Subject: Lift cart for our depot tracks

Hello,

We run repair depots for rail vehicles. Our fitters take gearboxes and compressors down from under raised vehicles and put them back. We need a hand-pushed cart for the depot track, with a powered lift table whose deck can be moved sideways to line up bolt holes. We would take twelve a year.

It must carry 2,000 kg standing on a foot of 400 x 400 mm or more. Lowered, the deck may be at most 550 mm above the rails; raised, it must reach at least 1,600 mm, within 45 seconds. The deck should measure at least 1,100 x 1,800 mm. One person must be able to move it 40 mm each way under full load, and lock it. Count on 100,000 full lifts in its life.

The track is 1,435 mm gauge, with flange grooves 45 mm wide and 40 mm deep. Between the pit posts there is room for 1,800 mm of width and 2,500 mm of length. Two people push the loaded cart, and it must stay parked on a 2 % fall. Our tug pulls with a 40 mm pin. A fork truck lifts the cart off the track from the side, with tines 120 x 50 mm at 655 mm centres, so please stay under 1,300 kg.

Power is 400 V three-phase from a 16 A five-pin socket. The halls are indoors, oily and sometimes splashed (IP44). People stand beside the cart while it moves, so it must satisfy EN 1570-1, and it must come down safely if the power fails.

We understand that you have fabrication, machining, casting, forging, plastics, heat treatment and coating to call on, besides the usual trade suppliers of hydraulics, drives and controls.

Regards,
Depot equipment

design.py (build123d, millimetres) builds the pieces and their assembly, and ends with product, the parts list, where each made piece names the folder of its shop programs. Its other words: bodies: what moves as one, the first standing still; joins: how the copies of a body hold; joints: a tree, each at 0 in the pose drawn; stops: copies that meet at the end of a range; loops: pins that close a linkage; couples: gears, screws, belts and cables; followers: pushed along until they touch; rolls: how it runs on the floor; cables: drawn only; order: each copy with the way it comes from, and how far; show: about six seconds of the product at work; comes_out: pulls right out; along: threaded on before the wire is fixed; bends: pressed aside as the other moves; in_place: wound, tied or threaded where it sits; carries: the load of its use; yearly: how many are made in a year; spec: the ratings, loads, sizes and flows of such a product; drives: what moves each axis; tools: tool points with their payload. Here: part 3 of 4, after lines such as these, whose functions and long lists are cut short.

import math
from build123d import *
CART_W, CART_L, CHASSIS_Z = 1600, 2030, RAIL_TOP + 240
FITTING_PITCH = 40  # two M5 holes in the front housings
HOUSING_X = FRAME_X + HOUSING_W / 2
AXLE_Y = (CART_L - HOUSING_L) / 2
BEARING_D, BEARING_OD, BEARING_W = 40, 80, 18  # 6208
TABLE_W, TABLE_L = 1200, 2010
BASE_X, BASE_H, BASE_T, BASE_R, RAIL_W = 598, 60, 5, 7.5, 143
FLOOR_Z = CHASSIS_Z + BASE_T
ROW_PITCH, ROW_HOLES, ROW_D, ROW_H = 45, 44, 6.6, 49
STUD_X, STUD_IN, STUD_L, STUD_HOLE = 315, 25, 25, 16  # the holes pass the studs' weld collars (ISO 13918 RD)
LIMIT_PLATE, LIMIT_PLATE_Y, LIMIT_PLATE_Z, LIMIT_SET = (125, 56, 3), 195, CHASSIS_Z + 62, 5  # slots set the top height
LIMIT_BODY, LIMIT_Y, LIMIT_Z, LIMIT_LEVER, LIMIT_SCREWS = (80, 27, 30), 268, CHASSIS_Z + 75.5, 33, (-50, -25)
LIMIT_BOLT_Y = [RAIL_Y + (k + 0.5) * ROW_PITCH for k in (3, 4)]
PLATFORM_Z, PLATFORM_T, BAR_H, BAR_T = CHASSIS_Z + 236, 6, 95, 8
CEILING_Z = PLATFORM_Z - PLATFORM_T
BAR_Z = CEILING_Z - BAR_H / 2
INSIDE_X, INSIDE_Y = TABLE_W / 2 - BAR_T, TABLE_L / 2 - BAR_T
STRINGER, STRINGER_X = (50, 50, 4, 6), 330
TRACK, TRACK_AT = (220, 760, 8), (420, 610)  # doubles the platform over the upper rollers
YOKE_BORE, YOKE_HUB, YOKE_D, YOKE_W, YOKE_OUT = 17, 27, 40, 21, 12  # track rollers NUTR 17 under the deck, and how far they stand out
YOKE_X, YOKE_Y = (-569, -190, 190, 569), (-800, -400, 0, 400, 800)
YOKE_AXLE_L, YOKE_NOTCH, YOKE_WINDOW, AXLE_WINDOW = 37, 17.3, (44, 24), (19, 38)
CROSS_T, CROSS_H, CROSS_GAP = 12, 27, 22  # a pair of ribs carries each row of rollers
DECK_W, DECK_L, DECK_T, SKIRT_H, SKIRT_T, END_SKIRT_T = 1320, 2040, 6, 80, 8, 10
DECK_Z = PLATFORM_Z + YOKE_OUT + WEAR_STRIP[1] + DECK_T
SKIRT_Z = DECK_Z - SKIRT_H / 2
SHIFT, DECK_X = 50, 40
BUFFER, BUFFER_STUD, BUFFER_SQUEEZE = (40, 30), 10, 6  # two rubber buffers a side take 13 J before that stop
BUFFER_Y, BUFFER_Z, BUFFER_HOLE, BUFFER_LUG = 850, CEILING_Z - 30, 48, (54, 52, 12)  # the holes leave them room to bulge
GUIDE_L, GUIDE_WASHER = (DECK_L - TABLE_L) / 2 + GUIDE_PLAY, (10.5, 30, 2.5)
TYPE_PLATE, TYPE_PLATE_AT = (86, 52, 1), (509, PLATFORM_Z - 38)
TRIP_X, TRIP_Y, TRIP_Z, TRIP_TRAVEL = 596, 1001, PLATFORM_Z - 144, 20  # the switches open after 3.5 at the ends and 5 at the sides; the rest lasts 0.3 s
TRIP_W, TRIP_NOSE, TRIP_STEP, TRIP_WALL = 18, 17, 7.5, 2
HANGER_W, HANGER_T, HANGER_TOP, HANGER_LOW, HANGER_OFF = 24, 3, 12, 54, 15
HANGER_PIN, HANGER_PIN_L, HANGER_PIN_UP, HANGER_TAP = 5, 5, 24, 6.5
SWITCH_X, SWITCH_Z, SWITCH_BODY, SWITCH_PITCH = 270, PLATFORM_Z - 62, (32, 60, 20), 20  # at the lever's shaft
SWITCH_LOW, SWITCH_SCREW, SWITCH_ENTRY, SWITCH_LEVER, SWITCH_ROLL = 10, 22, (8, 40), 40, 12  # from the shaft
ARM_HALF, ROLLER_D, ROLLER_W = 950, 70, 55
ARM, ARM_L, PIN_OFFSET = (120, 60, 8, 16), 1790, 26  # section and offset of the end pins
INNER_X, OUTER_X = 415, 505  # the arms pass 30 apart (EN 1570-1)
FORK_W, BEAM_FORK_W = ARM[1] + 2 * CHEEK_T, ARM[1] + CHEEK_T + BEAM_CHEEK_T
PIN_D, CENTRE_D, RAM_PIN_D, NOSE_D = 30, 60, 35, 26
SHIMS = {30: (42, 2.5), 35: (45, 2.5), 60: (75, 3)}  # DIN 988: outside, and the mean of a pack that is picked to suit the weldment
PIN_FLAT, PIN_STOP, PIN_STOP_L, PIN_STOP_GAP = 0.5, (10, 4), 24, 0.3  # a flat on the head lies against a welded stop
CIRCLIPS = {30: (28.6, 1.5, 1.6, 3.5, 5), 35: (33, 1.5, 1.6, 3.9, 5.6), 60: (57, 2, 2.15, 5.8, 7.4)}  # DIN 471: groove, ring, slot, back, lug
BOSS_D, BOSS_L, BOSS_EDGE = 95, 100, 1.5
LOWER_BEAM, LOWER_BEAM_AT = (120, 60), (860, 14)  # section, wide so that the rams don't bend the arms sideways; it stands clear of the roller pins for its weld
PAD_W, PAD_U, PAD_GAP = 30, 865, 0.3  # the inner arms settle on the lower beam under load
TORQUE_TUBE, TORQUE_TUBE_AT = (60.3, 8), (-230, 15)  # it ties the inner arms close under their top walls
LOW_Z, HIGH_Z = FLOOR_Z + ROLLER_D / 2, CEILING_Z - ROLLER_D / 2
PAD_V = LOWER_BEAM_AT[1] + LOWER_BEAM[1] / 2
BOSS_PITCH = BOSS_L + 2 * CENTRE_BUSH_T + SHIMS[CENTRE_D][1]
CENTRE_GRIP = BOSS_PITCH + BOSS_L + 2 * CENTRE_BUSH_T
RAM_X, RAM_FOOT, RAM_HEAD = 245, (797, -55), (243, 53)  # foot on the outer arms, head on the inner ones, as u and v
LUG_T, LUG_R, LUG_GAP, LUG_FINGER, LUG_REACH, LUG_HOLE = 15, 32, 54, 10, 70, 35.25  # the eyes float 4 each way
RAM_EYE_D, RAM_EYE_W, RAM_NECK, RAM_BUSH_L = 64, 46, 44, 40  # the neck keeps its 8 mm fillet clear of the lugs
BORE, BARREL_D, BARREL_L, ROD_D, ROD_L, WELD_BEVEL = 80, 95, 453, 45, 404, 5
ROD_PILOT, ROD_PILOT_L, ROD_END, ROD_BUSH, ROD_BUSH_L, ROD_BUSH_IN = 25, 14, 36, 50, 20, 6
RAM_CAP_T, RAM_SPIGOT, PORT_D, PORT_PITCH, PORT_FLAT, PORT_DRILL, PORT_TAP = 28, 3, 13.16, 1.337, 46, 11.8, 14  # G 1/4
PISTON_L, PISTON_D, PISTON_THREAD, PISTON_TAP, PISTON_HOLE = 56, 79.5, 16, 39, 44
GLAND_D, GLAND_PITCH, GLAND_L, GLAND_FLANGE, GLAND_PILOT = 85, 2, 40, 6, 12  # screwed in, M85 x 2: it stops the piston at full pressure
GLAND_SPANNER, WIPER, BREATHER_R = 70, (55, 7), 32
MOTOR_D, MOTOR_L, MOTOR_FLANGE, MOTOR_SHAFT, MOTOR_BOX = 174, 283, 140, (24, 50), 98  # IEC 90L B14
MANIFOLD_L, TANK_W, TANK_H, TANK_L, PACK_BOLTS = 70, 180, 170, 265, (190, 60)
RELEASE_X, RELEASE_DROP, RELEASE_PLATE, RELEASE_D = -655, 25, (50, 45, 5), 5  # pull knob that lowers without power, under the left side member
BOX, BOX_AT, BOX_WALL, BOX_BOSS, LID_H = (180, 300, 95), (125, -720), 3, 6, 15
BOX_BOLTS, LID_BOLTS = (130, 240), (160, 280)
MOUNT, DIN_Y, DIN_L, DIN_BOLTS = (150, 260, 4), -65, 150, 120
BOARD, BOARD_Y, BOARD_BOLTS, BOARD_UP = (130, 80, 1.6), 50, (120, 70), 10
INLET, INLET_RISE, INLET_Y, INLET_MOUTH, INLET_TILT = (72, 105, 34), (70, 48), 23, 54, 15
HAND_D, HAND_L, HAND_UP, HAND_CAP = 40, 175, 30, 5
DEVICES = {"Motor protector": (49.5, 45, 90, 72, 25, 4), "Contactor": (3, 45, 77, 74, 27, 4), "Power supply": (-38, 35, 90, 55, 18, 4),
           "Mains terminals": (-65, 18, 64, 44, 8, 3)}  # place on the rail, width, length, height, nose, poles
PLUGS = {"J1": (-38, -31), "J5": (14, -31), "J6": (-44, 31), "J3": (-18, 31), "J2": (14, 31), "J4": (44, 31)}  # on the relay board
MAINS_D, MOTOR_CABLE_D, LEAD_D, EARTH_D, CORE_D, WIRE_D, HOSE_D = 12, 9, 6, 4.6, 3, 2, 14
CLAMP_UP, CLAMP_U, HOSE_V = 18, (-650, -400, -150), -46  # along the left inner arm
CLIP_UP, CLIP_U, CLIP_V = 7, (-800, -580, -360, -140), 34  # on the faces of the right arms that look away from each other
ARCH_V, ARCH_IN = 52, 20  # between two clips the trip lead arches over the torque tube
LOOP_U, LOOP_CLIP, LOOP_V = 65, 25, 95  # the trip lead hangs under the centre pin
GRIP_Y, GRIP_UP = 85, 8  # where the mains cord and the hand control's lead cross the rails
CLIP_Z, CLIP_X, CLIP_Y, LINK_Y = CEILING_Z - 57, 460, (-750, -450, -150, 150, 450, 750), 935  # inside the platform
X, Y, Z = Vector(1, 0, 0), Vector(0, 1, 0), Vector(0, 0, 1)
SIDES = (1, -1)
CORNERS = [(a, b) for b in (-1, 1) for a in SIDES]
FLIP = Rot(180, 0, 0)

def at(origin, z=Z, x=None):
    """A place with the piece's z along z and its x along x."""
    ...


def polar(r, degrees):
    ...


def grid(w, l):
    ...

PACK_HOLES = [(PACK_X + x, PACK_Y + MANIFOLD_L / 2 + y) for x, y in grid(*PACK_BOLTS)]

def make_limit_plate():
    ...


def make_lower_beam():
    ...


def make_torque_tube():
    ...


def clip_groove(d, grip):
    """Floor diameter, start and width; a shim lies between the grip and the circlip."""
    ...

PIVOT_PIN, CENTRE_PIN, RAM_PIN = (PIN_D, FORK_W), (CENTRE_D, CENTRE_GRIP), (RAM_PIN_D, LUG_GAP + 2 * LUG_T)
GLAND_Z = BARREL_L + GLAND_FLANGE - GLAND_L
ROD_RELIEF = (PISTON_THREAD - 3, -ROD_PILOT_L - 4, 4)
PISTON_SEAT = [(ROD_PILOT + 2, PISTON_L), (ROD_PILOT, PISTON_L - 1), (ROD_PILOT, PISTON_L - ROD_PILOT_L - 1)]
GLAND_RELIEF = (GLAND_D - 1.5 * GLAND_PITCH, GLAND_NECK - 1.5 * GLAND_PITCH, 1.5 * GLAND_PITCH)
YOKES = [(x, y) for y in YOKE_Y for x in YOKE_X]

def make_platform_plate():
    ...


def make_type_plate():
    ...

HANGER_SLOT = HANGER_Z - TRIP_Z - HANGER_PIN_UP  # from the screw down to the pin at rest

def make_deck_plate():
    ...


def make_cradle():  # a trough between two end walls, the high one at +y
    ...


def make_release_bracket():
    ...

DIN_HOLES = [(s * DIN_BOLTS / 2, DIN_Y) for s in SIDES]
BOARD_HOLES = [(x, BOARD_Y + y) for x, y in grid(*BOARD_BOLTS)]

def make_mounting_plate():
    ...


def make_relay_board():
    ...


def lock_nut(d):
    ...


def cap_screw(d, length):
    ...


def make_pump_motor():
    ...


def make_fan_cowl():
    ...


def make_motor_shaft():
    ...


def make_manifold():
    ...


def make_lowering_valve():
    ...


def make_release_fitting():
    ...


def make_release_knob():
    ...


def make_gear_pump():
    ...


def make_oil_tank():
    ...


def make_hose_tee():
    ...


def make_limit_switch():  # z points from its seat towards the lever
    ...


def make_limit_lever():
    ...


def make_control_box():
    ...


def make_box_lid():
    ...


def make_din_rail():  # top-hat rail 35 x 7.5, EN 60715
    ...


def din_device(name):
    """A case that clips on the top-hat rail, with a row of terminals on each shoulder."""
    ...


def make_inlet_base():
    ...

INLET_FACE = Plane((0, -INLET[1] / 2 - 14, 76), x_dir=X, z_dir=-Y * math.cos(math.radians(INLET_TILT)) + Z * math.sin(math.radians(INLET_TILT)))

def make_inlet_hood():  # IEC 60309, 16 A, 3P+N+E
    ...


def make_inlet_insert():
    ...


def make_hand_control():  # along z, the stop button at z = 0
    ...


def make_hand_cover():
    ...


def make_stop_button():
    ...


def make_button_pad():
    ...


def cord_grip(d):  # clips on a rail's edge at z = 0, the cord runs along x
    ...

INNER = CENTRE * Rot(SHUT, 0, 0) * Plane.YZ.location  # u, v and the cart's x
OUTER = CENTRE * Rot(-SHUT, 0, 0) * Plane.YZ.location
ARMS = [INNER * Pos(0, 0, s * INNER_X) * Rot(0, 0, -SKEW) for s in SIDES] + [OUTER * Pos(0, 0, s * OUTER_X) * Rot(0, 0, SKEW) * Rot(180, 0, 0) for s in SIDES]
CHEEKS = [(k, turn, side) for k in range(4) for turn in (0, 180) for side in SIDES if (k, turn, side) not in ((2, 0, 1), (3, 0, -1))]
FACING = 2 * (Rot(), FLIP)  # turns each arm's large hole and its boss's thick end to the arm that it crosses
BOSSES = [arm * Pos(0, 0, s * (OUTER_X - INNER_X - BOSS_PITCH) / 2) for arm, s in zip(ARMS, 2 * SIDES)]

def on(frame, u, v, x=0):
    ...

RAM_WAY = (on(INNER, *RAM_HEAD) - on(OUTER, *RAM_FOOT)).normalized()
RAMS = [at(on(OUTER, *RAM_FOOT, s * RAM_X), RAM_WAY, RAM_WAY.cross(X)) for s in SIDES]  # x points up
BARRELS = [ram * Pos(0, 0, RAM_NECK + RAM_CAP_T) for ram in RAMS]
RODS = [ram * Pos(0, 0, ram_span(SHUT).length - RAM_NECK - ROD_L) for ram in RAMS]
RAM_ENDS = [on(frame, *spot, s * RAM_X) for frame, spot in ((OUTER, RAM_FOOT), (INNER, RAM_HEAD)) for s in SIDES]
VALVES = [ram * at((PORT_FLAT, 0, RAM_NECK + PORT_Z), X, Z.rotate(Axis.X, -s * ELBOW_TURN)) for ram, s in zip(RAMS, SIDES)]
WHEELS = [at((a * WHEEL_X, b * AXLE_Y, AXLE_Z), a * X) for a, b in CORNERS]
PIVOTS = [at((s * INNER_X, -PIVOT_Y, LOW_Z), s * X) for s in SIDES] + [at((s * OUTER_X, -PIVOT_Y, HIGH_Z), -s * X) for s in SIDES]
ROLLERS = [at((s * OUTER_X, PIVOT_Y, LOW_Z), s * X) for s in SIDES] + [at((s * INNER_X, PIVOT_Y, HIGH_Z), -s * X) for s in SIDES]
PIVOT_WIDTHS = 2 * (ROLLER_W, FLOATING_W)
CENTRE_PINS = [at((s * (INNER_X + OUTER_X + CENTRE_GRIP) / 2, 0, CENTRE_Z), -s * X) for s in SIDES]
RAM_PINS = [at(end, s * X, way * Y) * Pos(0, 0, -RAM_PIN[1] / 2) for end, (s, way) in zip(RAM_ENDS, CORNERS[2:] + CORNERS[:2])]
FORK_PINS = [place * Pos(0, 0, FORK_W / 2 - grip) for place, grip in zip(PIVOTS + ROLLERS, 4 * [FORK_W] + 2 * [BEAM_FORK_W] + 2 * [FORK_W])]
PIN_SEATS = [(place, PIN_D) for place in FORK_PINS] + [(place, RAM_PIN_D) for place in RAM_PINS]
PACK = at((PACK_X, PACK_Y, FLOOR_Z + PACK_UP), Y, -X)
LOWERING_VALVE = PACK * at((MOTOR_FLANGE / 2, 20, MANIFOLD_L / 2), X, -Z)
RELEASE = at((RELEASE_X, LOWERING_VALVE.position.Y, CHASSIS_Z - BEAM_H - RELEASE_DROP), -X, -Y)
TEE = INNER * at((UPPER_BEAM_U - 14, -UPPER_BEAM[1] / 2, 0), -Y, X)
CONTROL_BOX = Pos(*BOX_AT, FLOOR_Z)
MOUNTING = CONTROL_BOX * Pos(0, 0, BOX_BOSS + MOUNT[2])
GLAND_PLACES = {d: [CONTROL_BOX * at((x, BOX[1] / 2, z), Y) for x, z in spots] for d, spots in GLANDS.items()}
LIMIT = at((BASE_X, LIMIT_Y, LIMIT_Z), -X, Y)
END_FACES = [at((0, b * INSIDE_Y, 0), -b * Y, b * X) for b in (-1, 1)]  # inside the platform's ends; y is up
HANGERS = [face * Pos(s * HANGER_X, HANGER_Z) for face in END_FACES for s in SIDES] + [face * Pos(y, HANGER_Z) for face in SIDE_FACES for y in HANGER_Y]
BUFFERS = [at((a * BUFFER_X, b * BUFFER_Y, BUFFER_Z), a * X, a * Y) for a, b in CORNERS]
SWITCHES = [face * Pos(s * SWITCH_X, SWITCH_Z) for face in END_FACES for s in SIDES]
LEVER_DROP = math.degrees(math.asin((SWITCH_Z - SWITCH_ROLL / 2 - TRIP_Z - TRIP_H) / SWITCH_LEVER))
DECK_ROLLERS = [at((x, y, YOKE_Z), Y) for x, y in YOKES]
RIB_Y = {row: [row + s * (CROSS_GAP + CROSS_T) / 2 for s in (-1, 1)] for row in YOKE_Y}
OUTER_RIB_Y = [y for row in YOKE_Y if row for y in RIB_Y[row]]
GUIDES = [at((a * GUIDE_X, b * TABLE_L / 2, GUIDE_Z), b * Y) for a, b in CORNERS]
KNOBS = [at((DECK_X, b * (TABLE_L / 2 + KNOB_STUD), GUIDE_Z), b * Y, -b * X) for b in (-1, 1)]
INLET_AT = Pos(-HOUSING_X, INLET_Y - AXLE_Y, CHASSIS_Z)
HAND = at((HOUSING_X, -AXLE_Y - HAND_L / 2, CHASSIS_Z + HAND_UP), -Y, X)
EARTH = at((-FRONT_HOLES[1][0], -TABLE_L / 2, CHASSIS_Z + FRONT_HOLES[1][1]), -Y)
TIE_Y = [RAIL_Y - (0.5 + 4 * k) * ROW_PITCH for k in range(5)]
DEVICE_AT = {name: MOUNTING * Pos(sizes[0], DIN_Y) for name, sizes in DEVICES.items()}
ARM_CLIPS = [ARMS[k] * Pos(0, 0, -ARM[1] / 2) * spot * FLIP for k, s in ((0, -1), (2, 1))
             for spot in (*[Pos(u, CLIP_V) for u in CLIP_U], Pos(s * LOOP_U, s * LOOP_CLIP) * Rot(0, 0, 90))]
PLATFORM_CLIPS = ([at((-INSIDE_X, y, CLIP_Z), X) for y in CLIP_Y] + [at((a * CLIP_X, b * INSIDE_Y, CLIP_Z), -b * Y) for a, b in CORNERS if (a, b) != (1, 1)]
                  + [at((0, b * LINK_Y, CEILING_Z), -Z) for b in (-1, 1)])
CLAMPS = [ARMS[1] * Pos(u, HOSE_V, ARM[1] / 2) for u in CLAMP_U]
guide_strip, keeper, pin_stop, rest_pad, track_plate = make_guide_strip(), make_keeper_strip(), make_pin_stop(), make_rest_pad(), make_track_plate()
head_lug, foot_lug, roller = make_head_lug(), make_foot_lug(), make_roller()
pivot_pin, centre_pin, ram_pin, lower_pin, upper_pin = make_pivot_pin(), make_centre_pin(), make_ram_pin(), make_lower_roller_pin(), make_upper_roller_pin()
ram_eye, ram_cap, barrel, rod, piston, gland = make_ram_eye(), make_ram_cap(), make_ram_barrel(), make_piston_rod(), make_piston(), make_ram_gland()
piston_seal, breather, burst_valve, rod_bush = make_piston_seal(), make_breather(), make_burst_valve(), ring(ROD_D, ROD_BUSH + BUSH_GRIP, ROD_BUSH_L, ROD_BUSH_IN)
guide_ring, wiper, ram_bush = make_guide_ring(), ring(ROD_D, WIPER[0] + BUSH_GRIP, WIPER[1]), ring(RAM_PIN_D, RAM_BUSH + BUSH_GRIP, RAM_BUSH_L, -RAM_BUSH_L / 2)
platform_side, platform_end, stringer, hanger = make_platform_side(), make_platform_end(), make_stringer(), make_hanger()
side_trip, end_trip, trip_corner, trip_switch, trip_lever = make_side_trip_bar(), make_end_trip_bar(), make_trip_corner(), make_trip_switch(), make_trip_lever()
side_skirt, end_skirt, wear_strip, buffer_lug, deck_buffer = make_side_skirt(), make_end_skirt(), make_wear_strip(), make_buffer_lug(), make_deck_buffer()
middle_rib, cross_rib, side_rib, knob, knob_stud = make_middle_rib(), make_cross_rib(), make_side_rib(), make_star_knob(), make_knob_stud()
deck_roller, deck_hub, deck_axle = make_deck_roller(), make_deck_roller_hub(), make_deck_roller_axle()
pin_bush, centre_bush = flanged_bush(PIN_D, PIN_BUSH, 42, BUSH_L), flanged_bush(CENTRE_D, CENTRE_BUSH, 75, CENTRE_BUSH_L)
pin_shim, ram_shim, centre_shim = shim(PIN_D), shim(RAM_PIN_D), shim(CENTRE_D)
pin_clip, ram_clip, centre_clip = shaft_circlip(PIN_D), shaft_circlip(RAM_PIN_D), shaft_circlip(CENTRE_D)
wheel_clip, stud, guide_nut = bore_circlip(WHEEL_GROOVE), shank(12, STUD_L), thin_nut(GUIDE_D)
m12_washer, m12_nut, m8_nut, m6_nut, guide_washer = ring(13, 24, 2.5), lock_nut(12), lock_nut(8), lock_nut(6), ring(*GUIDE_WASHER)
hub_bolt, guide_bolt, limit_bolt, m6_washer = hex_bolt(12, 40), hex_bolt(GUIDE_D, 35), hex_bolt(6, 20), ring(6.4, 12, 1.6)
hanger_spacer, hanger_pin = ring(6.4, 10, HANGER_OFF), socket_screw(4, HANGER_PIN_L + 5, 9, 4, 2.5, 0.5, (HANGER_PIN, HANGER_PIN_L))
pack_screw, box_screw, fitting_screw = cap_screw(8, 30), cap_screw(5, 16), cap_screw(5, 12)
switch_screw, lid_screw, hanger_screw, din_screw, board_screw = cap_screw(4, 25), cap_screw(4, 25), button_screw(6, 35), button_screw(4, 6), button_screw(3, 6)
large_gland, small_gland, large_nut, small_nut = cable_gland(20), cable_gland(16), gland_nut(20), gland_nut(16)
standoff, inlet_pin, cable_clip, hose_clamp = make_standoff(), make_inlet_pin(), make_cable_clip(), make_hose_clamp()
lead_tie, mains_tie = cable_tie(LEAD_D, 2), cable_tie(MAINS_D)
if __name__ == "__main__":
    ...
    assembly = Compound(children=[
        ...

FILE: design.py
        INNER * Pos(*TORQUE_TUBE_AT) * FLIP * make_torque_tube(),  # Torque tube-1
        OUTER * Pos(*LOWER_BEAM_AT) * make_lower_beam(),  # Lower beam-1
        *[OUTER * at((PAD_U, PAD_V, s * INNER_X), Y) * rest_pad for s in SIDES],  # Rest pad
        *[INNER * Pos(*RAM_HEAD, s * RAM_X + z) * head_lug for s in SIDES for z in (LUG_GAP / 2, -LUG_GAP / 2 - LUG_T)],  # Head lug
        *[OUTER * Pos(*RAM_FOOT, s * RAM_X + z) * foot_lug for s in SIDES for z in (LUG_GAP / 2, -LUG_GAP / 2 - LUG_T)],  # Foot lug
        *[place * turn * Pos(0, 0, BOSS_L / 2) * centre_bush for place in BOSSES for turn in (Rot(), FLIP)],  # Centre bush
        *[place * centre_pin for place in CENTRE_PINS],  # Centre pin
        *[place * Pos(0, 0, z) * centre_shim for z in (CENTRE_GRIP - BOSS_PITCH, CENTRE_GRIP) for place in CENTRE_PINS],  # Centre shim
        *[place * Pos(0, 0, clip_groove(*CENTRE_PIN)[1]) * centre_clip for place in CENTRE_PINS],  # Centre circlip
        *[place * turn * Pos(0, 0, width / 2) * pin_bush for place, width in zip(PIVOTS, PIVOT_WIDTHS) for turn in (Rot(), FLIP)],  # Pivot bush
        *[place * pivot_pin for place in FORK_PINS[:4]],  # Pivot pin
        *[place * Pos(0, 0, FORK_W / 2) * pin_shim for place in PIVOTS],  # Pivot shim
        *[place * Pos(0, 0, clip_groove(PIN_D, FORK_W / 2)[1]) * pin_clip for place in PIVOTS],  # Pivot circlip
        *[place * Pos(0, 0, -ROLLER_W / 2) * roller for place in ROLLERS],  # Roller
        *[place * turn * Pos(0, 0, ROLLER_W / 2) * pin_bush for place in ROLLERS for turn in (Rot(), FLIP)],  # Roller bush
        *[place * lower_pin for place in FORK_PINS[4:6]],  # Lower roller pin
        *[place * upper_pin for place in FORK_PINS[6:]],  # Upper roller pin
        *[place * Pos(0, 0, FORK_W / 2) * pin_shim for place in ROLLERS],  # Roller shim
        *[place * Pos(0, 0, clip_groove(PIN_D, FORK_W / 2)[1]) * pin_clip for place in ROLLERS],  # Roller circlip
        *[at(end, X, way * RAM_WAY) * ram_eye for end, way in zip(RAM_ENDS, (1, 1, -1, -1))],  # Ram eye
        *[at(end, X) * ram_bush for end in RAM_ENDS],  # Ram bush
        *[place * ram_pin for place in RAM_PINS],  # Ram pin
        *[place * Pos(0, 0, RAM_PIN[1]) * ram_shim for place in RAM_PINS],  # Ram shim
        *[place * Pos(0, 0, clip_groove(*RAM_PIN)[1]) * ram_clip for place in RAM_PINS],  # Ram circlip
        *[seat * at((d / 2 + PIN_FLAT + PIN_STOP_GAP + PIN_STOP[0] / 2, 0, -PIN_STOP[1] / 2), Y) * pin_stop for seat, d in PIN_SEATS],  # Pin stop
        *[place * Pos(0, 0, RAM_NECK) * ram_cap for place in RAMS],  # Ram cap
        *[place * barrel for place in BARRELS],  # Ram barrel
        *[place * Pos(0, 0, GLAND_Z) * gland for place in BARRELS],  # Ram gland
        *[place * Pos(0, 0, GLAND_Z) * rod_bush for place in BARRELS],  # Rod bush
        *[place * Pos(0, 0, GLAND_Z + GLAND_L - WIPER[1]) * wiper for place in BARRELS],  # Wiper
        *[place * Pos(0, -BREATHER_R, GLAND_Z + GLAND_L) * breather for place in BARRELS],  # Breather
        *[place * burst_valve for place in VALVES],  # Burst valve
        *[place * rod for place in RODS],  # Piston rod
        *[place * Pos(0, 0, -PISTON_L) * piston for place in RODS],  # Piston
        *[place * Pos(0, 0, -PISTON_L) * piston_seal for place in RODS],  # Piston seal
        *[place * Pos(0, 0, -PISTON_L) * guide_ring for place in RODS],  # Guide ring
        TEE * make_hose_tee(),  # Hose tee-1
        TEE * Pos(14, 0, 24) * cap_screw(8, 35),  # Tee screw-1
        PACK * make_pump_motor(),  # Pump motor-1
        PACK * make_fan_cowl(),  # Fan cowl-1
        PACK * make_motor_shaft(),  # Motor shaft-1
        PACK * make_manifold(),  # Manifold-1
        PACK * make_gear_pump(),  # Gear pump-1
        PACK * make_oil_tank(),  # Oil tank-1
        LOWERING_VALVE * make_lowering_valve(),  # Lowering valve-1
        RELEASE * make_release_bracket(),  # Release bracket-1
        RELEASE * Pos(0, 0, RELEASE_PLATE[2]) * make_release_fitting(),  # Release fitting-1
        RELEASE * Pos(0, 0, RELEASE_PLATE[2]) * make_release_knob(),  # Release knob-1
        RELEASE * FLIP * lock_nut(10),  # Release nut-1
        *[Pos(x, y, FLOOR_Z + 10) * pack_screw for x, y in PACK_HOLES],  # Pack screw
        *[Pos(x, y, CHASSIS_Z) * FLIP * m8_nut for x, y in PACK_HOLES],  # Pack nut
        CONTROL_BOX * make_control_box(),  # Control box-1
        CONTROL_BOX * Pos(0, 0, BOX[2]) * make_box_lid(),  # Box lid-1
        *[CONTROL_BOX * Pos(x, y, BOX[2] + LID_H) * lid_screw for x, y in grid(*LID_BOLTS)],  # Lid screw
        *[place * large_gland for place in GLAND_PLACES[20]],  # Power gland
        *[place * Pos(0, 0, -BOX_WALL) * FLIP * large_nut for place in GLAND_PLACES[20]],  # Power gland nut
        *[place * small_gland for place in GLAND_PLACES[16]],  # Signal gland
        *[place * Pos(0, 0, -BOX_WALL) * FLIP * small_nut for place in GLAND_PLACES[16]],  # Signal gland nut
        MOUNTING * Pos(0, 0, -MOUNT[2]) * make_mounting_plate(),  # Mounting plate-1
        *[MOUNTING * Pos(x, y) * box_screw for x, y in grid(*BOX_BOLTS)],  # Box screw
        MOUNTING * Pos(0, DIN_Y) * make_din_rail(),  # DIN rail-1
        *[MOUNTING * Pos(x, y, 1) * din_screw for x, y in DIN_HOLES],  # DIN screw
        DEVICE_AT["Motor protector"] * din_device("Motor protector"),  # Motor protector-1
        DEVICE_AT["Contactor"] * din_device("Contactor"),  # Contactor-1
        DEVICE_AT["Power supply"] * din_device("Power supply"),  # Power supply-1
        DEVICE_AT["Mains terminals"] * din_device("Mains terminals"),  # Mains terminals-1
        *[MOUNTING * Pos(x, y) * standoff for x, y in BOARD_HOLES],  # Standoff
        MOUNTING * Pos(0, BOARD_Y, BOARD_UP) * make_relay_board(),  # Relay board-1
        *[MOUNTING * Pos(x, y, BOARD_UP + BOARD[2]) * board_screw for x, y in BOARD_HOLES],  # Board screw
        at((BASE_X, LIMIT_PLATE_Y, LIMIT_PLATE_Z), X) * make_limit_plate(),  # Limit plate-1
        LIMIT * make_limit_switch(),  # Limit switch-1
        LIMIT * make_limit_lever(),  # Limit lever-1
        *[LIMIT * Pos(y, 0, -LIMIT_PLATE[2]) * FLIP * fitting_screw for y in LIMIT_SCREWS],  # Limit screw
        *[at((BASE_X + LIMIT_PLATE[2], y, CHASSIS_Z + ROW_H), X) * m6_washer for y in LIMIT_BOLT_Y],  # Limit washer
        *[at((BASE_X + LIMIT_PLATE[2] + 1.6, y, CHASSIS_Z + ROW_H), X) * limit_bolt for y in LIMIT_BOLT_Y],  # Limit bolt
        *[at((BASE_X - BASE_T, y, CHASSIS_Z + ROW_H), -X) * m6_nut for y in LIMIT_BOLT_Y],  # Limit nut
        Pos(0, 0, CEILING_Z) * make_platform_plate(),  # Platform plate-1
        *[Pos(s * TRACK_AT[0], TRACK_AT[1], PLATFORM_Z) * track_plate for s in SIDES],  # Track plate
        *[at((s * (TABLE_W - BAR_T) / 2 - BAR_T / 2, 0, BAR_Z), X) * platform_side for s in SIDES],  # Platform side
        *[face * Pos(0, BAR_Z, -BAR_T) * platform_end for face in END_FACES],  # Platform end
        *[at((s * STRINGER_X, 0, CEILING_Z - STRINGER[1] / 2), Y) * stringer for s in SIDES],  # Stringer
        at((TYPE_PLATE_AT[0], -TABLE_L / 2, TYPE_PLATE_AT[1]), -Y) * make_type_plate(),  # Type plate-1
        *[at((0, y + CROSS_T / 2, CEILING_Z), -Y) * middle_rib for y in RIB_Y[0]],  # Middle rib
        *[at((0, y + CROSS_T / 2, CEILING_Z), -Y) * cross_rib for y in OUTER_RIB_Y],  # Cross rib
        *[at((s * YOKE_X[-1], y + s * CROSS_T / 2, CEILING_Z), -s * Y, s * X) * side_rib for s in SIDES for y in OUTER_RIB_Y],  # Side rib
        *[place * Pos(0, 0, -BUFFER_LUG[2]) * buffer_lug for place in BUFFERS],  # Buffer lug
        *[place * deck_buffer for place in BUFFERS],  # Deck buffer
        *[place * Pos(0, 0, -YOKE_AXLE_L / 2) * deck_axle for place in DECK_ROLLERS],  # Deck roller axle
        *[place * deck_hub for place in DECK_ROLLERS],  # Deck roller hub
        *[place * deck_roller for place in DECK_ROLLERS],  # Deck roller
        *[place * hanger_spacer for place in HANGERS],  # Hanger spacer
        *[place * Pos(0, 0, HANGER_OFF) * hanger for place in HANGERS],  # Hanger
        *[place * Pos(0, 0, -BAR_T) * FLIP * hanger_screw for place in HANGERS],  # Hanger screw
        *[place * Pos(0, 0, HANGER_OFF + HANGER_T) * m6_nut for place in HANGERS],  # Hanger nut
        *[place * Pos(0, -HANGER_SLOT, INSIDE_Y - TRIP_Y + TRIP_W + HANGER_PIN_L) * hanger_pin for place in HANGERS],  # Hanger pin
        *[at((s * (TRIP_X - TRIP_W), 0, TRIP_Z), -s * Y, s * X) * side_trip for s in SIDES],  # Side trip bar
        *[at((0, b * (TRIP_Y - TRIP_W), TRIP_Z), b * X, b * Y) * end_trip for b in (-1, 1)],  # End trip bar
        *[at((a * (TRIP_X - TRIP_W), b * (TRIP_Y - TRIP_W), TRIP_Z), Z, a * X if a == b else b * Y) * trip_corner for a, b in CORNERS],  # Trip corner
        *[place * trip_switch for place in SWITCHES],  # Trip switch
        *[place * Rot(0, 0, -90 - s * (90 - LEVER_DROP)) * trip_lever for place, s in zip(SWITCHES, 2 * SIDES)],  # Trip lever
        *[place * Pos(s * SWITCH_PITCH / 2, SWITCH_SCREW, SWITCH_BODY[2]) * switch_screw for place in SWITCHES for s in SIDES],  # Switch screw
        Pos(DECK_X, 0, DECK_Z - DECK_T) * make_deck_plate(),  # Deck plate-1
        *[at((DECK_X + s * (DECK_W / 2 - SKIRT_T), 0, SKIRT_Z), s * X, s * Y) * side_skirt for s in SIDES],  # Side skirt
        *[at((DECK_X, b * (DECK_L / 2 - END_SKIRT_T), SKIRT_Z), b * Y, -b * X) * end_skirt for b in (-1, 1)],  # End skirt
        *[Pos(DECK_X, y, PLATFORM_Z + YOKE_OUT) * wear_strip for y in YOKE_Y],  # Wear strip
        *[place * Pos(0, 0, GUIDE_L) * guide_washer for place in GUIDES],  # Guide washer
        *[place * Pos(0, 0, GUIDE_L + GUIDE_WASHER[2]) * guide_bolt for place in GUIDES],  # Guide bolt
        *[place * Pos(0, 0, -BAR_T) * FLIP * guide_nut for place in GUIDES],  # Guide nut
        *[place * knob for place in KNOBS],  # Star knob
        *[place * knob_stud for place in KNOBS],  # Knob stud
        INLET_AT * make_inlet_base(),  # Inlet base-1
        INLET_AT * make_inlet_hood(),  # Inlet hood-1
        INLET_AT * INLET_FACE.location * make_inlet_insert(),  # Inlet insert-1
        *[INLET_AT * INLET_FACE.location * Pos(polar(13.25, 72 * k - 90)) * Pos(0, 0, -36) * inlet_pin for k in range(5)],  # Inlet pin
        *[Pos(-HOUSING_X, s * FITTING_PITCH / 2 - AXLE_Y, CHASSIS_Z + 3) * fitting_screw for s in SIDES],  # Inlet screw
        Pos(HOUSING_X, -AXLE_Y, CHASSIS_Z) * make_cradle(),  # Cradle-1
        *[Pos(HOUSING_X, s * FITTING_PITCH / 2 - AXLE_Y, CHASSIS_Z + 4) * fitting_screw for s in SIDES],  # Cradle screw
        HAND * make_hand_control(),  # Hand control-1
        HAND * make_hand_cover(),  # Hand cover-1
        HAND * make_stop_button(),  # Stop button-1
        HAND * make_button_pad(),  # Button pad-1
        *[at((BASE_X, y, CHASSIS_Z + ROW_H), -Y) * lead_tie for y in TIE_Y],  # Lead tie
        *[at((-BASE_X, y, CHASSIS_Z + ROW_H), Y, -X) * mains_tie for y in TIE_Y[1:4]],  # Mains tie
        Pos(BASE_T / 2 - BASE_X, GRIP_Y, CHASSIS_Z + BASE_H) * cord_grip(MAINS_D),  # Cord grip-1
        Pos(BASE_X - BASE_T / 2, GRIP_Y, CHASSIS_Z + BASE_H) * cord_grip(LEAD_D),  # Lead grip-1
        *[place * cable_clip for place in ARM_CLIPS + PLATFORM_CLIPS],  # Cable clip
        *[place * hose_clamp for place in CLAMPS],  # Hose clamp
    ])


# ================================================================ product
def c(name, *numbers):
    return [f"{name}-{k}" for k in numbers or (1,)]


def n(name, last, first=1):
    return c(name, *range(first, last + 1))


def each(how, ones, others):
    """Joins every copy of the first list to every copy of the second."""
    return [[a, b, how] for a in ones for b in others]


def paired(how, ones, others):
    """Joins the first list's copies in order to the second's."""
    return [[a, others[k * len(others) // len(ones)], how] for k, a in enumerate(ones)]


def put(copies, way=Z, travel=100, **more):
    return {"put": copies, "from": list(way), "travel": travel, **more}


def by_path(copies, *moves):
    return {"put": copies, "path": [list(move) for move in moves]}


def aside(name, steps, way=Z, travel=100):
    return [{"group": name, "steps": steps}, put(["@" + name], way, travel)]


def axis(place):
    return place.z_axis.direction


def hinge(name, base, moves, point, about=X, **more):
    return {"name": name, "type": "hinge", "on": base, "moves": moves, "at": list(point), "axis": list(about), **more}


def slide(name, base, moves, point, along, travel, **more):
    return {"name": name, "type": "slide", "on": base, "moves": moves, "at": list(point), "axis": list(along), "range": travel, **more}


def thread(d, pitch, start, end, male=False):
    return {"male": male, "d": d, "pitch": pitch, "from": list(start), "to": list(end)}


def made(material, finish, *names, **more):
    return {name: {"folder": name.lower().replace(" ", "_"), "material": material, "finish": finish, **more} for name in names}


def standard(sold_as, *names):
    return {name: {"bought": sold_as, "finish": "zinc steel"} for name in names}


def bought(sold_as, material, finish, grams, **more):
    return {"bought": sold_as, "material": material, "finish": finish, "grams": grams, **more}


def run(body, *spots):
    """Corners of a lead on one body; a pair (place, direction) is where a free span ends."""
    return [(body, Vector(p[0]), Vector(p[1])) if isinstance(p, list) else (body, Vector(p), None) for p in spots]


def cable(d, finish, *runs, bend=3.5):
    """A lead that is laid straight from corner to corner, with bends of that many diameters."""
    points, through = [p for part in runs for p in part], []
    for k, (body, spot, way) in enumerate(points):
        arrive, leave = spot - points[max(k - 1, 0)][1], points[min(k + 1, len(points) - 1)][1] - spot
        if way or k in (0, len(points) - 1):
            marks = [(spot, way or arrive + leave)]
        else:
            back = bend * d * math.tan(math.radians(arrive.get_angle(leave)) / 2)
            marks = [(spot - back * arrive.normalized(), arrive), (spot + back * leave.normalized(), leave)]
        through += [[body, [round(v, 2) for v in place], [round(v, 4) for v in heading.normalized()]] for place, heading in marks]
    return {"d": d, "finish": finish, "through": through}


YELLOW, BLUE, ORANGE, WHEEL_BLUE = "#ebd21e paint", "#1d2470 paint", "#d9601e paint", "#17408c paint"
S235, S355 = "mild steel S235", "structural steel S355"
POWER_PACK = "hydraulic power pack: IEC 90L motor 400 V 2.2 kW 2870 rpm, gear pump 2.1 cm3, relief 20 MPa, check valve, lowering valve 24 V 20 W with pull override and flow control 4.5 l/min, tank 7 l"
BEARING = "sealed ball bearing 6208-2RS, 40 x 80 x 18"
TRACK_ROLLER = "yoke track roller NUTR 17, 17 x 40 x 21, crowned, sealed, static 22 kN"
PULL_CABLE = "pull cable 1 m with knob and M10 panel fitting, spring return"
KNOB = "five-lobe star knob 58, M10 x 25 stud"
BRAKE_SCREW = "five-lobe star knob 80, M16 x 50 stud with brass tip"
ENCLOSURE = "polycarbonate enclosure 300 x 180 x 110, IP66, sealed fixing bosses"
LIMIT_SWITCH = "roller lever limit switch, 1 NC, opens at 20 degrees of 70, 24 V 3 A, IP67"
TRIP_SWITCH = "roller lever limit switch, 1 NC, two cable glands, opens at 6 degrees of 70, 24 V 3 A, IP67"
CEE_INLET = "CEE wall inlet IEC 60309, 400 V 16 A, 3P+N+E, IP44"
HAND_CONTROL = "hand control 24 V 3 A, IP65: raise and lower buttons, hold to run, 1 changeover each, and emergency stop 2 NC"
HAND_NAMES = ("right", "left")
WHEEL_NAMES = [f"{'front' if b < 0 else 'rear'} {'right' if a > 0 else 'left'} wheel" for a, b in CORNERS]
ROLLER_NAMES = [f"{level} {hand} roller" for level in ("lower", "upper") for hand in HAND_NAMES]
KNOB_NAMES, BRAKE_NAMES = ("front knob", "rear knob"), ("front brake", "rear brake")
LEG_NAMES = [*n("Housing leg", 3), "Front brake leg-1", *n("Housing leg", 6, 4), "Rear brake leg-1"]
HANGER_SETS = [(range(first, last + 1), axis(HANGERS[first - 1])) for first, last in ((1, 2), (3, 4), (5, 8), (9, 12))]  # wall by wall, and the way inward
YOKE_NAMES = [f"deck roller {k}" for k in range(1, len(YOKES) + 1)]
BLOCKS = [f"{name} block-{k}" for k in (1, 2) for name in ("Pivot", "Floating")]
CLIPS_AN_ARM, CLIP_COUNT = len(ARM_CLIPS) // 2, len(ARM_CLIPS + PLATFORM_CLIPS)
INNER_CLIPS, OUTER_CLIPS, TOP_CLIPS = n("Cable clip", CLIPS_AN_ARM), n("Cable clip", 2 * CLIPS_AN_ARM, CLIPS_AN_ARM + 1), n("Cable clip", CLIP_COUNT, 2 * CLIPS_AN_ARM + 1)
CROSS_RIBS, SIDE_RIBS = n("Cross rib", len(OUTER_RIB_Y)), n("Side rib", 2 * len(OUTER_RIB_Y))
KNOBS_OPEN, BRAKES_OFF = ({name: 360 for name in names} for names in (KNOB_NAMES, BRAKE_NAMES))
BRAKED = {WHEEL_NAMES[2 * k - 1]: {"after": {name: 360}, "holds_by": [f"Brake stud-{k}", f"Wheel-{2 * k}"]} for k, name in enumerate(BRAKE_NAMES, 1)}
INNER_STOPS, OUTER_STOPS = (1, 2, 7, 8, 11, 12), (3, 4, 5, 6, 9, 10)
RAM_FORCE = math.pi / 4 * BORE ** 2 / 10  # newtons a bar


def bushed(bushes, place):
    """A flanged bush pressed in from each side."""
    return [put([bushes[0]], axis(place), 55), put([bushes[1]], -axis(place), 55)]


def wheel_steps(k):
    out, rings = axis(WHEELS[k - 1]), lambda j: c("Bearing inner ring", j) + c("Bearing outer ring", j)
    return [*aside(WHEEL_NAMES[k - 1], [put(c("Wheel", k)), put(rings(2 * k - 1), out), put(c("Bearing spacer", k), out), put(rings(2 * k), out), put(c("Wheel circlip", k), out, 20)], out, 130),
            put(c("Hub cap", k), out, 50), put(c("Hub washer", k), out, 30), put(c("Hub bolt", k), out, 60)]


def axle_steps(k):
    lugs = lambda j: [put(c("Axle lug", 4 * k - 3 + j), X, 250), put(c("Axle lug", 4 * k - 1 + j), -X, 250)]
    return aside(f"axle {k}", [put(c("Axle tube", k)), put(c("Stub axle", 2 * k - 1), X), put(c("Stub axle", 2 * k), -X), *lugs(0), *lugs(1)], -Z, 150)


def housing_steps(k):
    return aside(f"housing {k}", [put(c("Front housing top", k) if k < 3 else c("Housing top", k - 2)), put([LEG_NAMES[2 * k - 2]], CORNERS[k - 1][1] * Y, 30),
                                  put([LEG_NAMES[2 * k - 1]], -CORNERS[k - 1][1] * Y, 30)], axis(WHEELS[k - 1]), 130)

def cheeks(arms, sides=SIDES):
    return c("Cheek", *[j for j, (k, _, side) in enumerate(CHEEKS, 1) if k + 1 in arms and side in sides])


def arm_steps(k):
    side, along, out = axis(ARMS[k - 1]), ARMS[k - 1].x_axis.direction, SIDES[(k - 1) % 2] * X
    outer = [put(c("Beam cheek", k - 2), -out, 30), put(c("Prop pin", k - 2) + c("Prop catch", k), out, 30)] if k > 2 else []
    return aside(f"arm {k}", [put(c("Arm", k)), put(c("Arm cap", 2 * k - 1), along, 20), put(c("Arm cap", 2 * k), -along, 20), put(c("Centre boss", k), axis(ARMS[k - 1] * FACING[k - 1]), 110),
                              *[put(cheeks([k], [s]), s * side, 30) for s in SIDES], *outer], out, 60)


def yoke_ribs(x, y):
    """The two ribs on which a deck roller's axle lies."""
    if not y:
        return n("Middle rib", 2)
    first = OUTER_RIB_Y.index(RIB_Y[y][0]) + (len(OUTER_RIB_Y) if x == YOKE_X[0] else 0)
    return (SIDE_RIBS if abs(x) == YOKE_X[-1] else CROSS_RIBS)[first:first + 2]


def ram_steps(k):
    rod = [put(c("Piston rod", k)), put(c("Ram eye", k + 2), RAM_WAY, 30), put(c("Ram bush", k + 2), X, 60),
           *aside(f"gland {k}", [put(c("Ram gland", k)), put(c("Rod bush", k), -RAM_WAY, 35), put(c("Wiper", k), RAM_WAY, 20), put(c("Breather", k), RAM_WAY, 20)], -RAM_WAY, ROD_L + 40),
           *aside(f"piston {k}", [put(c("Piston", k)), put(c("Piston seal", k), RAM_WAY, 30), put(c("Guide ring", k), -RAM_WAY, 30)], -RAM_WAY, 50)]
    return [{"group": f"ram {k}", "steps": [put(c("Ram barrel", k)), put(c("Ram cap", k), -RAM_WAY, 30), put(c("Ram eye", k), -RAM_WAY, 30), put(c("Ram bush", k), X, 60),
                                            *aside(f"rod {k}", rod, RAM_WAY, BARREL_L + 20), put(c("Burst valve", k), axis(VALVES[k - 1]), 30)]},
            {**by_path([f"@ram {k}"], -32 * Y, 300 * Z), "turn": {"at": list(RAM_ENDS[k - 1]), "axis": list(-X), "angle": 10}}]  # the foot goes in under the lower beam, then the head swings down


def stop_steps(stops):
    return [put(c("Pin stop", k), -axis(PIN_SEATS[k - 1][0]), 20) for k in stops]


def pinned(pin, name, k, place, travel):
    """A pin, and the shim and circlip of that name."""
    return [put(pin, -axis(place), travel), put(c(name + " shim", k), axis(place), 50), put(c(name + " circlip", k), axis(place), 50)]


def guide_nut_step(k):
    """From below, past the rams or the pack, and along the inside of the platform's end."""
    a, b = CORNERS[k - 1]
    return by_path(c("Guide nut", k), -b * 7 * Y, -a * 84 * X, -50 * Z, -a * 37 * X, -b * 20 * Y, -30 * Z, -b * (370 if b > 0 else 180) * Y, -380 * Z)


def terminal(name, pole, side):
    """The mouth of a terminal on the rail; side +1 looks towards the glands."""
    _, w, l, h, nose, poles = DEVICES[name]
    return on(DEVICE_AT[name], (pole + 0.5) * w / poles - w / 2, side * (l - 18) / 2, 4 + h - nose)


def gland(d, k, out):
    """A point on the axis of a gland of the control box."""
    return on(GLAND_PLACES[d][k], 0, 0, out)


def plug(name, pole=0.5, out=0):
    """The mouth of a terminal block on the relay board."""
    x, y = PLUGS[name]
    return on(MOUNTING, x + (pole - 0.5) * 5.08, BOARD_Y + y + math.copysign(4 + out, y), BOARD_UP + BOARD[2] + 4)


def bridge(d, finish, start, end, over):
    """A wire from one terminal up and over to another."""
    return cable(d, finish, run("frame", start, (start.X, start.Y, FLOOR_Z + over), (end.X, end.Y, FLOOR_Z + over), end))


def core(finish, start, end, over):
    """A core from the end of a cable's sheath to a terminal."""
    return cable(CORE_D, finish, run("frame", start, start - 12 * Y, (end.X, end.Y + 30, FLOOR_Z + over), (end.X, end.Y, FLOOR_Z + over), end))


def to_board(finish, start, name, pole, over):
    mouth = plug(name, pole, 10)
    return cable(WIRE_D, finish, run("frame", start, (start.X, start.Y, FLOOR_Z + over), (mouth.X, mouth.Y, FLOOR_Z + over), mouth, plug(name, pole)))


def into_box(k, name, y):
    """The last corners of a signal lead: up from the tray, through its gland, to its terminal block."""
    x = gland(16, k, 0).X
    return [(x, y, LEAD_Z), (x, y - 34, LEAD_Z), gland(16, k, 45), gland(16, k, -18), plug(name, out=12), plug(name)]


def trip_gland(k, side, out=0):
    """A point on the axis of a trip switch's outer (+1) or inner gland."""
    return on(SWITCHES[k - 1], side * SIDES[(k - 1) % 2] * SWITCH_ENTRY[0], SWITCH_ENTRY[1], SWITCH_BODY[2] + 12 + out)


def to_corner(k, x=INSIDE_X - CLIP_UP):
    """From a trip switch, under the stringer and along the platform's end."""
    turn = trip_gland(k, 1, 30)
    a, wall = math.copysign(1, turn.X), math.copysign(INSIDE_Y - CLIP_UP, turn.Y)
    return [trip_gland(k, 1), turn, (turn.X, turn.Y, CLIP_Z - 10), (a * (STRINGER_X + STRINGER[0] / 2), wall, CLIP_Z), (a * x, wall, CLIP_Z)]


def trip_link(*pair):
    """The lead between the two trip switches of one end."""
    first, last = ([trip_gland(k, -1), end := trip_gland(k, -1, 30), (end.X / 2, math.copysign(LINK_Y, end.Y), CEILING_Z - CLIP_UP)] for k in pair)
    return cable(LEAD_D, BLACK, run("platform", *first, *last[::-1]))


def beside(k, u, v, inward=0):
    """A point on the line of the clips of the right inner (0) or outer (2) arm."""
    return on(ARMS[k], u, v, inward - ARM[1] / 2 - CLIP_UP)


def ram_hose(k):
    """Laid in an S, which straightens as the arms open."""
    s = SIDES[k]
    return cable(HOSE_D, BLACK, run("inner arms", [on(TEE, -10, s * 55, 12), s * X]), run("outer arms", [(s * 170, 260, LOW_Z), Y], [(s * 40, 520, LOW_Z), Y]),
                 run(f"{HAND_NAMES[k]} barrel", [on(VALVES[k], 50, 0, 32), -VALVES[k].x_axis.direction]))


BLACK, GREY, GREEN, RED = "black rubber", "light grey plastic", "#9ab52c plastic", "#b3201c plastic"
PHASES = ("brown plastic", "black plastic", GREY)
LEAD_Z, MOTOR_CABLE_Z, MAINS_Z = (FLOOR_Z + d / 2 + 0.3 for d in (LEAD_D, MOTOR_CABLE_D, MAINS_D))
EDGE_Z = CHASSIS_Z + BASE_H
MAINS_END, MOTOR_END = gland(20, 0, -95), gland(20, 1, -95)
INLET_GLAND, HAND_GLAND = on(INLET_AT, 0, INLET[1] / 2 + 16, INLET[2] + 22), on(HAND, 0, 0, -HAND_L - 16)
MOTOR_GLAND, VALVE_PLUG, PORT = on(PACK, 108, -25, MOTOR_BOX / 2 - 89), on(LOWERING_VALVE, -14, 30, 31), on(PACK, MOTOR_FLANGE / 2 + 50, -25, MANIFOLD_L / 2)
LIMIT_GLAND, EARTH_LUG = on(LIMIT, -2 - LIMIT_BODY[0], 0, 18), on(EARTH, 15, 0, -BASE_T - 3.8)
IN_CLAMPS, OVERRIDE = [on(place, 0, 0, CLAMP_UP) for place in CLAMPS], on(LOWERING_VALVE, 0, 0, 66)
INNER_WAY, OUTER_WAY = ARMS[0].x_axis.direction, ARMS[2].x_axis.direction
MAINS_X, HAND_X, MAINS_GLAND_X, MOTOR_GLAND_X = -BASE_X - MAINS_D / 2 - 0.5, BASE_X + LEAD_D / 2 + 0.5, MAINS_END.X, MOTOR_END.X
FOLD_X, FOLD_Z, SPARE_X = HAND_X - 46, EDGE_Z + GRIP_UP, HAND_X + LEAD_D + 0.2
LEADS = [
    # mains: from the inlet along the left rail, over its edge, under the arms and across the middle tie
    cable(MAINS_D, BLACK, run("frame", INLET_GLAND, INLET_GLAND + 70 * Y, (MAINS_X, -600, EDGE_Z - 6), (MAINS_X, -70, EDGE_Z - 6), (-650, 10, EDGE_Z + GRIP_UP), (-650, GRIP_Y, EDGE_Z + GRIP_UP),
                              (-572, GRIP_Y, EDGE_Z + GRIP_UP), (-527, GRIP_Y, MAINS_Z), (-464, GRIP_Y, MAINS_Z), (-464, -290, MAINS_Z), (MAINS_GLAND_X, -290, MAINS_Z), (MAINS_GLAND_X, -352, MAINS_Z),
                              gland(20, 0, 150), MAINS_END)),
    *[core(finish, MAINS_END + (k - 1) * CORE_D * X, terminal("Motor protector", k, 1), 80) for k, finish in enumerate(PHASES)],
    *[core(finish, MAINS_END + (k - 0.5) * CORE_D * X + CORE_D * Z, terminal("Mains terminals", k, 1), 96 - 6 * k) for k, finish in enumerate(("blue plastic", GREEN))],
    *[bridge(CORE_D, finish, terminal("Motor protector", k, -1), terminal("Contactor", k + 1, -1), 78 + 5 * k) for k, finish in enumerate(PHASES)],
    bridge(WIRE_D, PHASES[0], terminal("Motor protector", 0, 1), terminal("Power supply", 3, -1), 101),
    bridge(WIRE_D, "blue plastic", terminal("Mains terminals", 0, -1), terminal("Power supply", 1, -1), 70),
    to_board(RED, terminal("Power supply", 1, 1), "J1", 0, 62), to_board("blue plastic", terminal("Power supply", 2, 1), "J1", 1, 62),
    to_board(RED, terminal("Contactor", 0, 1), "J5", 0, 70),
    bridge(WIRE_D, "blue plastic", terminal("Contactor", 0, -1), terminal("Motor protector", 3, -1), 94), to_board("blue plastic", terminal("Motor protector", 3, 1), "J5", 1, 94),
    # pump motor
    *[core(finish, MOTOR_END + (k - 1) * CORE_D * X, terminal("Contactor", k + 1, 1), 80) for k, finish in enumerate(PHASES)],
    core(GREEN, MOTOR_END + CORE_D * Z, terminal("Mains terminals", 2, 1), 76),
    cable(MOTOR_CABLE_D, BLACK, run("frame", MOTOR_END, gland(20, 1, 90), (MOTOR_GLAND_X, -400, MOTOR_CABLE_Z), (MOTOR_GLAND_X, -330, MOTOR_CABLE_Z), (-214, -330, MOTOR_CABLE_Z),
                                    (-214, MOTOR_GLAND.Y + 36, MOTOR_CABLE_Z), MOTOR_GLAND + 36 * Y, MOTOR_GLAND)),
    # earth of the frame
    core(GREEN, gland(16, 4, -95), terminal("Mains terminals", 2, -1), 84),
    cable(EARTH_D, GREEN, run("frame", gland(16, 4, -95), gland(16, 4, 45), gland(16, 4, 45) + 36 * Z, (20, -525, FLOOR_Z + 100), (20, -960, EARTH_LUG.Z), EARTH_LUG + 50 * X, EARTH_LUG)),
    # lowering valve and limit switch
    cable(LEAD_D, BLACK, run("frame", VALVE_PLUG, VALVE_PLUG + 40 * Y, (-200, VALVE_PLUG.Y + 40, LEAD_Z), (-200, -346, LEAD_Z), *into_box(0, "J6", -346))),
    cable(LEAD_D, BLACK, run("frame", LIMIT_GLAND, LIMIT_GLAND - 22 * Y, (575, 145, LEAD_Z), (466, 115, LEAD_Z), (466, -348, LEAD_Z), (198, -348, LEAD_Z), (198, -430, LEAD_Z), *into_box(1, "J3", -430))),
    # hand control: 3 m outside the grip, the spare folded back twice along the rail under releasable ties
    cable(LEAD_D, BLACK, run("frame", HAND_GLAND, HAND_GLAND + 22 * Y, HAND_GLAND + (58, 55, 0), HAND_GLAND + (58, 120, 6), HAND_GLAND + (2, 120, 2), HAND_GLAND + (-24, 22, -18),
                             (650, -790, CHASSIS_Z + 30), (SPARE_X, -790, EDGE_Z - 6), (SPARE_X, -160, EDGE_Z - 6), (SPARE_X, -100, FOLD_Z), (SPARE_X, 40, FOLD_Z),
                             (FOLD_X, 40, FOLD_Z), (FOLD_X, -10, FOLD_Z), (HAND_X, -90, FOLD_Z), (HAND_X, -160, EDGE_Z - 3), (HAND_X, -760, EDGE_Z - 3), (HAND_X, -800, FOLD_Z),
                             (FOLD_X, -860, FOLD_Z), (FOLD_X, -910, FOLD_Z), (HAND_X + 2, -910, FOLD_Z), (HAND_X, -840, EDGE_Z - 9.2), (HAND_X, -5, EDGE_Z - 9.2), (630, 48, FOLD_Z),
                             (630, GRIP_Y, FOLD_Z), (578, GRIP_Y, FOLD_Z), (535, GRIP_Y, LEAD_Z), (478, GRIP_Y, LEAD_Z), (478, -360, LEAD_Z), (210, -360, LEAD_Z), (210, -442, LEAD_Z), *into_box(2, "J2", -442))),
    # trip switches: up the inner arm, in a loop under the centre pin, over the boss and up the outer arm, never between the two
    cable(LEAD_D, BLACK, run("frame", *into_box(3, "J4", -454)[::-1], (228, -454, LEAD_Z), (228, -947, LEAD_Z), [(280, -947, LEAD_Z), X]),
          run("inner arms", [beside(0, CLIP_U[0] - 40, CLIP_V), INNER_WAY], beside(0, CLIP_U[-2] + ARCH_IN, CLIP_V), beside(0, TORQUE_TUBE_AT[0], ARCH_V), beside(0, CLIP_U[-1] - ARCH_IN, CLIP_V),
              beside(0, -LOOP_U, CLIP_V), beside(0, -LOOP_U, -LOOP_V), [beside(0, -LOOP_U, -LOOP_V, 30), X]),
          run("outer arms", [beside(2, LOOP_U, LOOP_V, 30), X], beside(2, LOOP_U, LOOP_V), beside(2, LOOP_U, -52), beside(2, -40, -52), beside(2, CLIP_U[-1] + 25, CLIP_V),
              [beside(2, CLIP_U[0] - 30, CLIP_V), -OUTER_WAY]),
          run("platform", [(556, -960, CLIP_Z), -Y], *to_corner(2, 556)[::-1])),
    trip_link(2, 1), cable(LEAD_D, BLACK, run("platform", *to_corner(1), *to_corner(4)[::-1])), trip_link(4, 3),
    # lowering without power: a pull cable from the valve to the knob outside
    cable(RELEASE_D, BLACK, run("frame", OVERRIDE, OVERRIDE - 80 * X, (OVERRIDE.X - 80, OVERRIDE.Y, RELEASE.position.Z), on(RELEASE, 0, 0, RELEASE_PLATE[2] - 25)), bend=12),
    # oil: a loop at the lower pivot, up the left inner arm to the tee, and on to the rams
    cable(HOSE_D, BLACK, run("frame", PORT, PORT - 55 * X, [PORT - 55 * X - 300 * Y, -Y]),
          run("inner arms", [IN_CLAMPS[0] - 190 * INNER_WAY, INNER_WAY], IN_CLAMPS[2] + 85 * INNER_WAY, on(TEE, -170, 0, 12), on(TEE, -65, 0, 12))),
    ram_hose(0), ram_hose(1),
]

product = {
    "name": "Rail cart with scissor lift table and side-shift deck",
    "yearly": 12,
    "pieces": {
        **made(S235, YELLOW, "Side member", "End beam", "Beam cap", "Fork pocket", "Housing leg", "Front brake leg", "Rear brake leg", "Front housing top", "Housing top", "Towing eye", "Axle lug", "Hub cap", "Deck plate", "Side skirt", "End skirt", "Release bracket"),
        **made(S355, YELLOW, "Axle tube", "Stub axle"),
        **made("wear steel 450 HB", YELLOW, "Wear strip"),
        **made("ductile iron", WHEEL_BLUE, "Wheel"),
        **made(S235, "zinc steel", "Bearing spacer", "Limit plate", "Hanger", "Keeper strip", "Mounting plate"),
        **made(S235, BLUE, "Front plate", "Base tie", "Pack tray", "Guide strip", "Arm stop", "Prop catch", "Platform side", "Platform end"),
        **made(S355, BLUE, "Base rail", "Pivot block", "Floating block", "Platform plate", "Track plate", "Stringer", "Middle rib", "Cross rib", "Side rib", "Buffer lug"),
        **made(S355, ORANGE, "Service prop", "Prop pin", "Arm", "Arm cap", "Cheek", "Beam cheek", "Centre boss", "Upper beam", "Torque tube", "Lower beam", "Rest pad", "Head lug", "Foot lug", "Pin stop"),
        **made("alloy steel 42CrMo4", "chrome", "Ram pin"),
        **made("steel C45", "chrome", "Centre pin", "Pivot pin", "Lower roller pin", "Upper roller pin"),
        **made("steel C45", "blackened steel", "Roller", "Deck roller axle"),
        **made(S355, "black paint", "Ram eye", "Ram cap"),
        **made(S355, "black paint", "Ram barrel", threads=[thread(GLAND_D, GLAND_PITCH, (0, 0, BARREL_L), (0, 0, GLAND_Z + GLAND_PILOT))]),
        **made(S355, "chrome", "Piston rod", threads=[thread(PISTON_THREAD, 2, (0, 0, ROD_RELIEF[1]), (0, 0, -ROD_END), True)]),
        **made("steel C45", "steel", "Piston", threads=[thread(PISTON_THREAD, 2, (0, 0, PISTON_SEAT[-1][1]), (0, 0, PISTON_L - PISTON_TAP))]),
        **made("cast iron", "cast iron", "Ram gland", threads=[thread(GLAND_D, GLAND_PITCH, (0, 0, GLAND_PILOT), (0, 0, GLAND_RELIEF[1]), True)]),
        **made("aluminium 6063-T6", "aluminium", "Side trip bar", "End trip bar"),
        **made("aluminium 5052-H32", "aluminium", "Type plate"),
        **made("PA12", "black plastic", "Trip corner", "Cradle"),
        **made("FR4", "green plastic", "Relay board"),
        **standard("ISO7089 M12", "Hub washer", "Base washer", "Keeper washer"), **standard("ISO4017 M12x40", "Hub bolt"), **standard("ISO7040 M12", "Base nut", "Keeper nut"),
        **standard("ISO7089 M10", "Earth washer"), **standard("ISO4017 M10x25", "Earth bolt"), **standard("ISO7040 M10", "Earth nut", "Release nut"),
        **standard("ISO4762 M8x35", "Tee screw"), **standard("ISO4762 M8x30", "Pack screw"), **standard("ISO7040 M8", "Pack nut"),
        **standard("ISO4017 M10x35", "Guide bolt"), **standard("ISO4035 M10", "Guide nut"), **standard("ISO4017 M6x20", "Limit bolt"), **standard("ISO7089 M6", "Limit washer"), **standard("ISO7040 M6", "Limit nut", "Hanger nut"),
        **standard("ISO7380 M6x35", "Hanger screw"), **standard("ISO4762 M5x16", "Box screw"), **standard("ISO4762 M5x12", "Limit screw", "Inlet screw", "Cradle screw"),
        **standard("ISO4762 M4x25", "Lid screw", "Switch screw"), **standard("ISO7380 M4x6", "DIN screw"), **standard("ISO7380 M3x6", "Board screw"),
        "Weld stud": bought("weld stud RD M12 x 25, ISO 13918, steel 4.8", "mild steel", "zinc steel", 22, threads=[thread(12, 1.75, (0, 0, -2), (0, 0, -STUD_L), True)]),
        "Hanger spacer": bought("spacer sleeve 6.4 x 10 x 15, zinc steel", "zinc steel", "zinc steel", 5),
        "Hanger pin": bought("shoulder screw 5 x 5, M4 x 5", "stainless steel", "stainless steel", 3, threads=[thread(4, 0.7, (0, 0, -HANGER_PIN_L), (0, 0, -HANGER_PIN_L - 5), True)]),
        "Guide washer": bought("large washer ISO 7093 M10, 30 x 2.5, zinc steel", "zinc steel", "zinc steel", 12),
        "Deck buffer": bought("rubber buffer 40 x 30, 70 Shore A, 370 N/mm, one stud M8 x 10", "rubber NR", "black rubber", 65, threads=[thread(8, 1.25, (0, 0, 0), (0, 0, -BUFFER_STUD), True)]),
        "Standoff": bought("hexagon standoff M3 x 10, male and female", "brass", "nickel", 2, threads=[thread(3, 0.5, (0, 0, 0), (0, 0, -5), True), thread(3, 0.5, (0, 0, BOARD_UP), (0, 0, BOARD_UP - 7))]),
        "Bearing inner ring": bought(BEARING, "bearing steel", "steel", 120),
        "Bearing outer ring": bought(BEARING, "bearing steel", "steel", 250),
        "Wheel circlip": bought(f"bore circlip DIN 472 {BEARING_OD} x 2.5", "spring steel", "blackened steel", 22, flexible=True),
        **{name: bought(f"shaft circlip DIN 471 {d} x {CIRCLIPS[d][1]}", "spring steel", "blackened steel", grams, flexible=True)
           for name, d, grams in (("Pivot circlip", PIN_D, 3), ("Roller circlip", PIN_D, 3), ("Prop circlip", PIN_D, 3), ("Ram circlip", RAM_PIN_D, 4), ("Centre circlip", CENTRE_D, 13))},
        **{name: bought(f"shim rings DIN 988 {d} x {SHIMS[d][0]}, picked to suit, {SHIMS[d][1]} as drawn", "steel", "steel", grams)
           for name, d, grams in (("Pivot shim", PIN_D, 13), ("Roller shim", PIN_D, 13), ("Prop shim", PIN_D, 13), ("Ram shim", RAM_PIN_D, 12), ("Centre shim", CENTRE_D, 37))},
        **{name: bought(f"flanged composite bush {size}", "steel strip with sintered bronze and PTFE lining", "tin-plated steel", grams)
           for name, size, grams in (("Pivot bush", "30 x 34 x 26, flange 42", 46), ("Roller bush", "30 x 34 x 26, flange 42", 46), ("Centre bush", "60 x 65 x 50, flange 75", 210))},
        **{name: bought(f"wrapped composite bush {size}", "steel strip with sintered bronze and PTFE lining", "tin-plated steel", grams)
           for name, size, grams in (("Ram bush", "35 x 39 x 40", 70), ("Rod bush", "45 x 50 x 20", 55))},
        "Piston seal": bought("hydraulic piston seal 80 x 70 x 7, polyurethane u-cup, 400 bar", "polyurethane rubber", "blue rubber", 8),
        "Guide ring": bought("split piston guide ring 80 x 77 x 15", "PTFE", "brown plastic", 12, flexible=True),
        "Wiper": bought("rod wiper 45 x 55 x 7, metal cased", "polyurethane rubber", "black rubber", 14),
        "Breather": bought("sintered breather plug M4", "brass", "brass", 2, threads=[thread(4, 0.7, (0, 0, 0), (0, 0, -4), True)]),
        "Burst valve": bought("hose-burst valve G 1/4 with face seal, 350 bar, with swivel elbow for hose DN6", "zinc steel", "zinc steel", 170, threads=[thread(PORT_D, PORT_PITCH, (0, 0, 0), (0, 0, 3 - PORT_TAP), True)]),
        "Hose tee": bought("hydraulic tee block for hose DN6, 350 bar", "zinc steel", "zinc steel", 400),
        "Pump motor": bought(POWER_PACK, "aluminium", "dark grey paint", 13200),
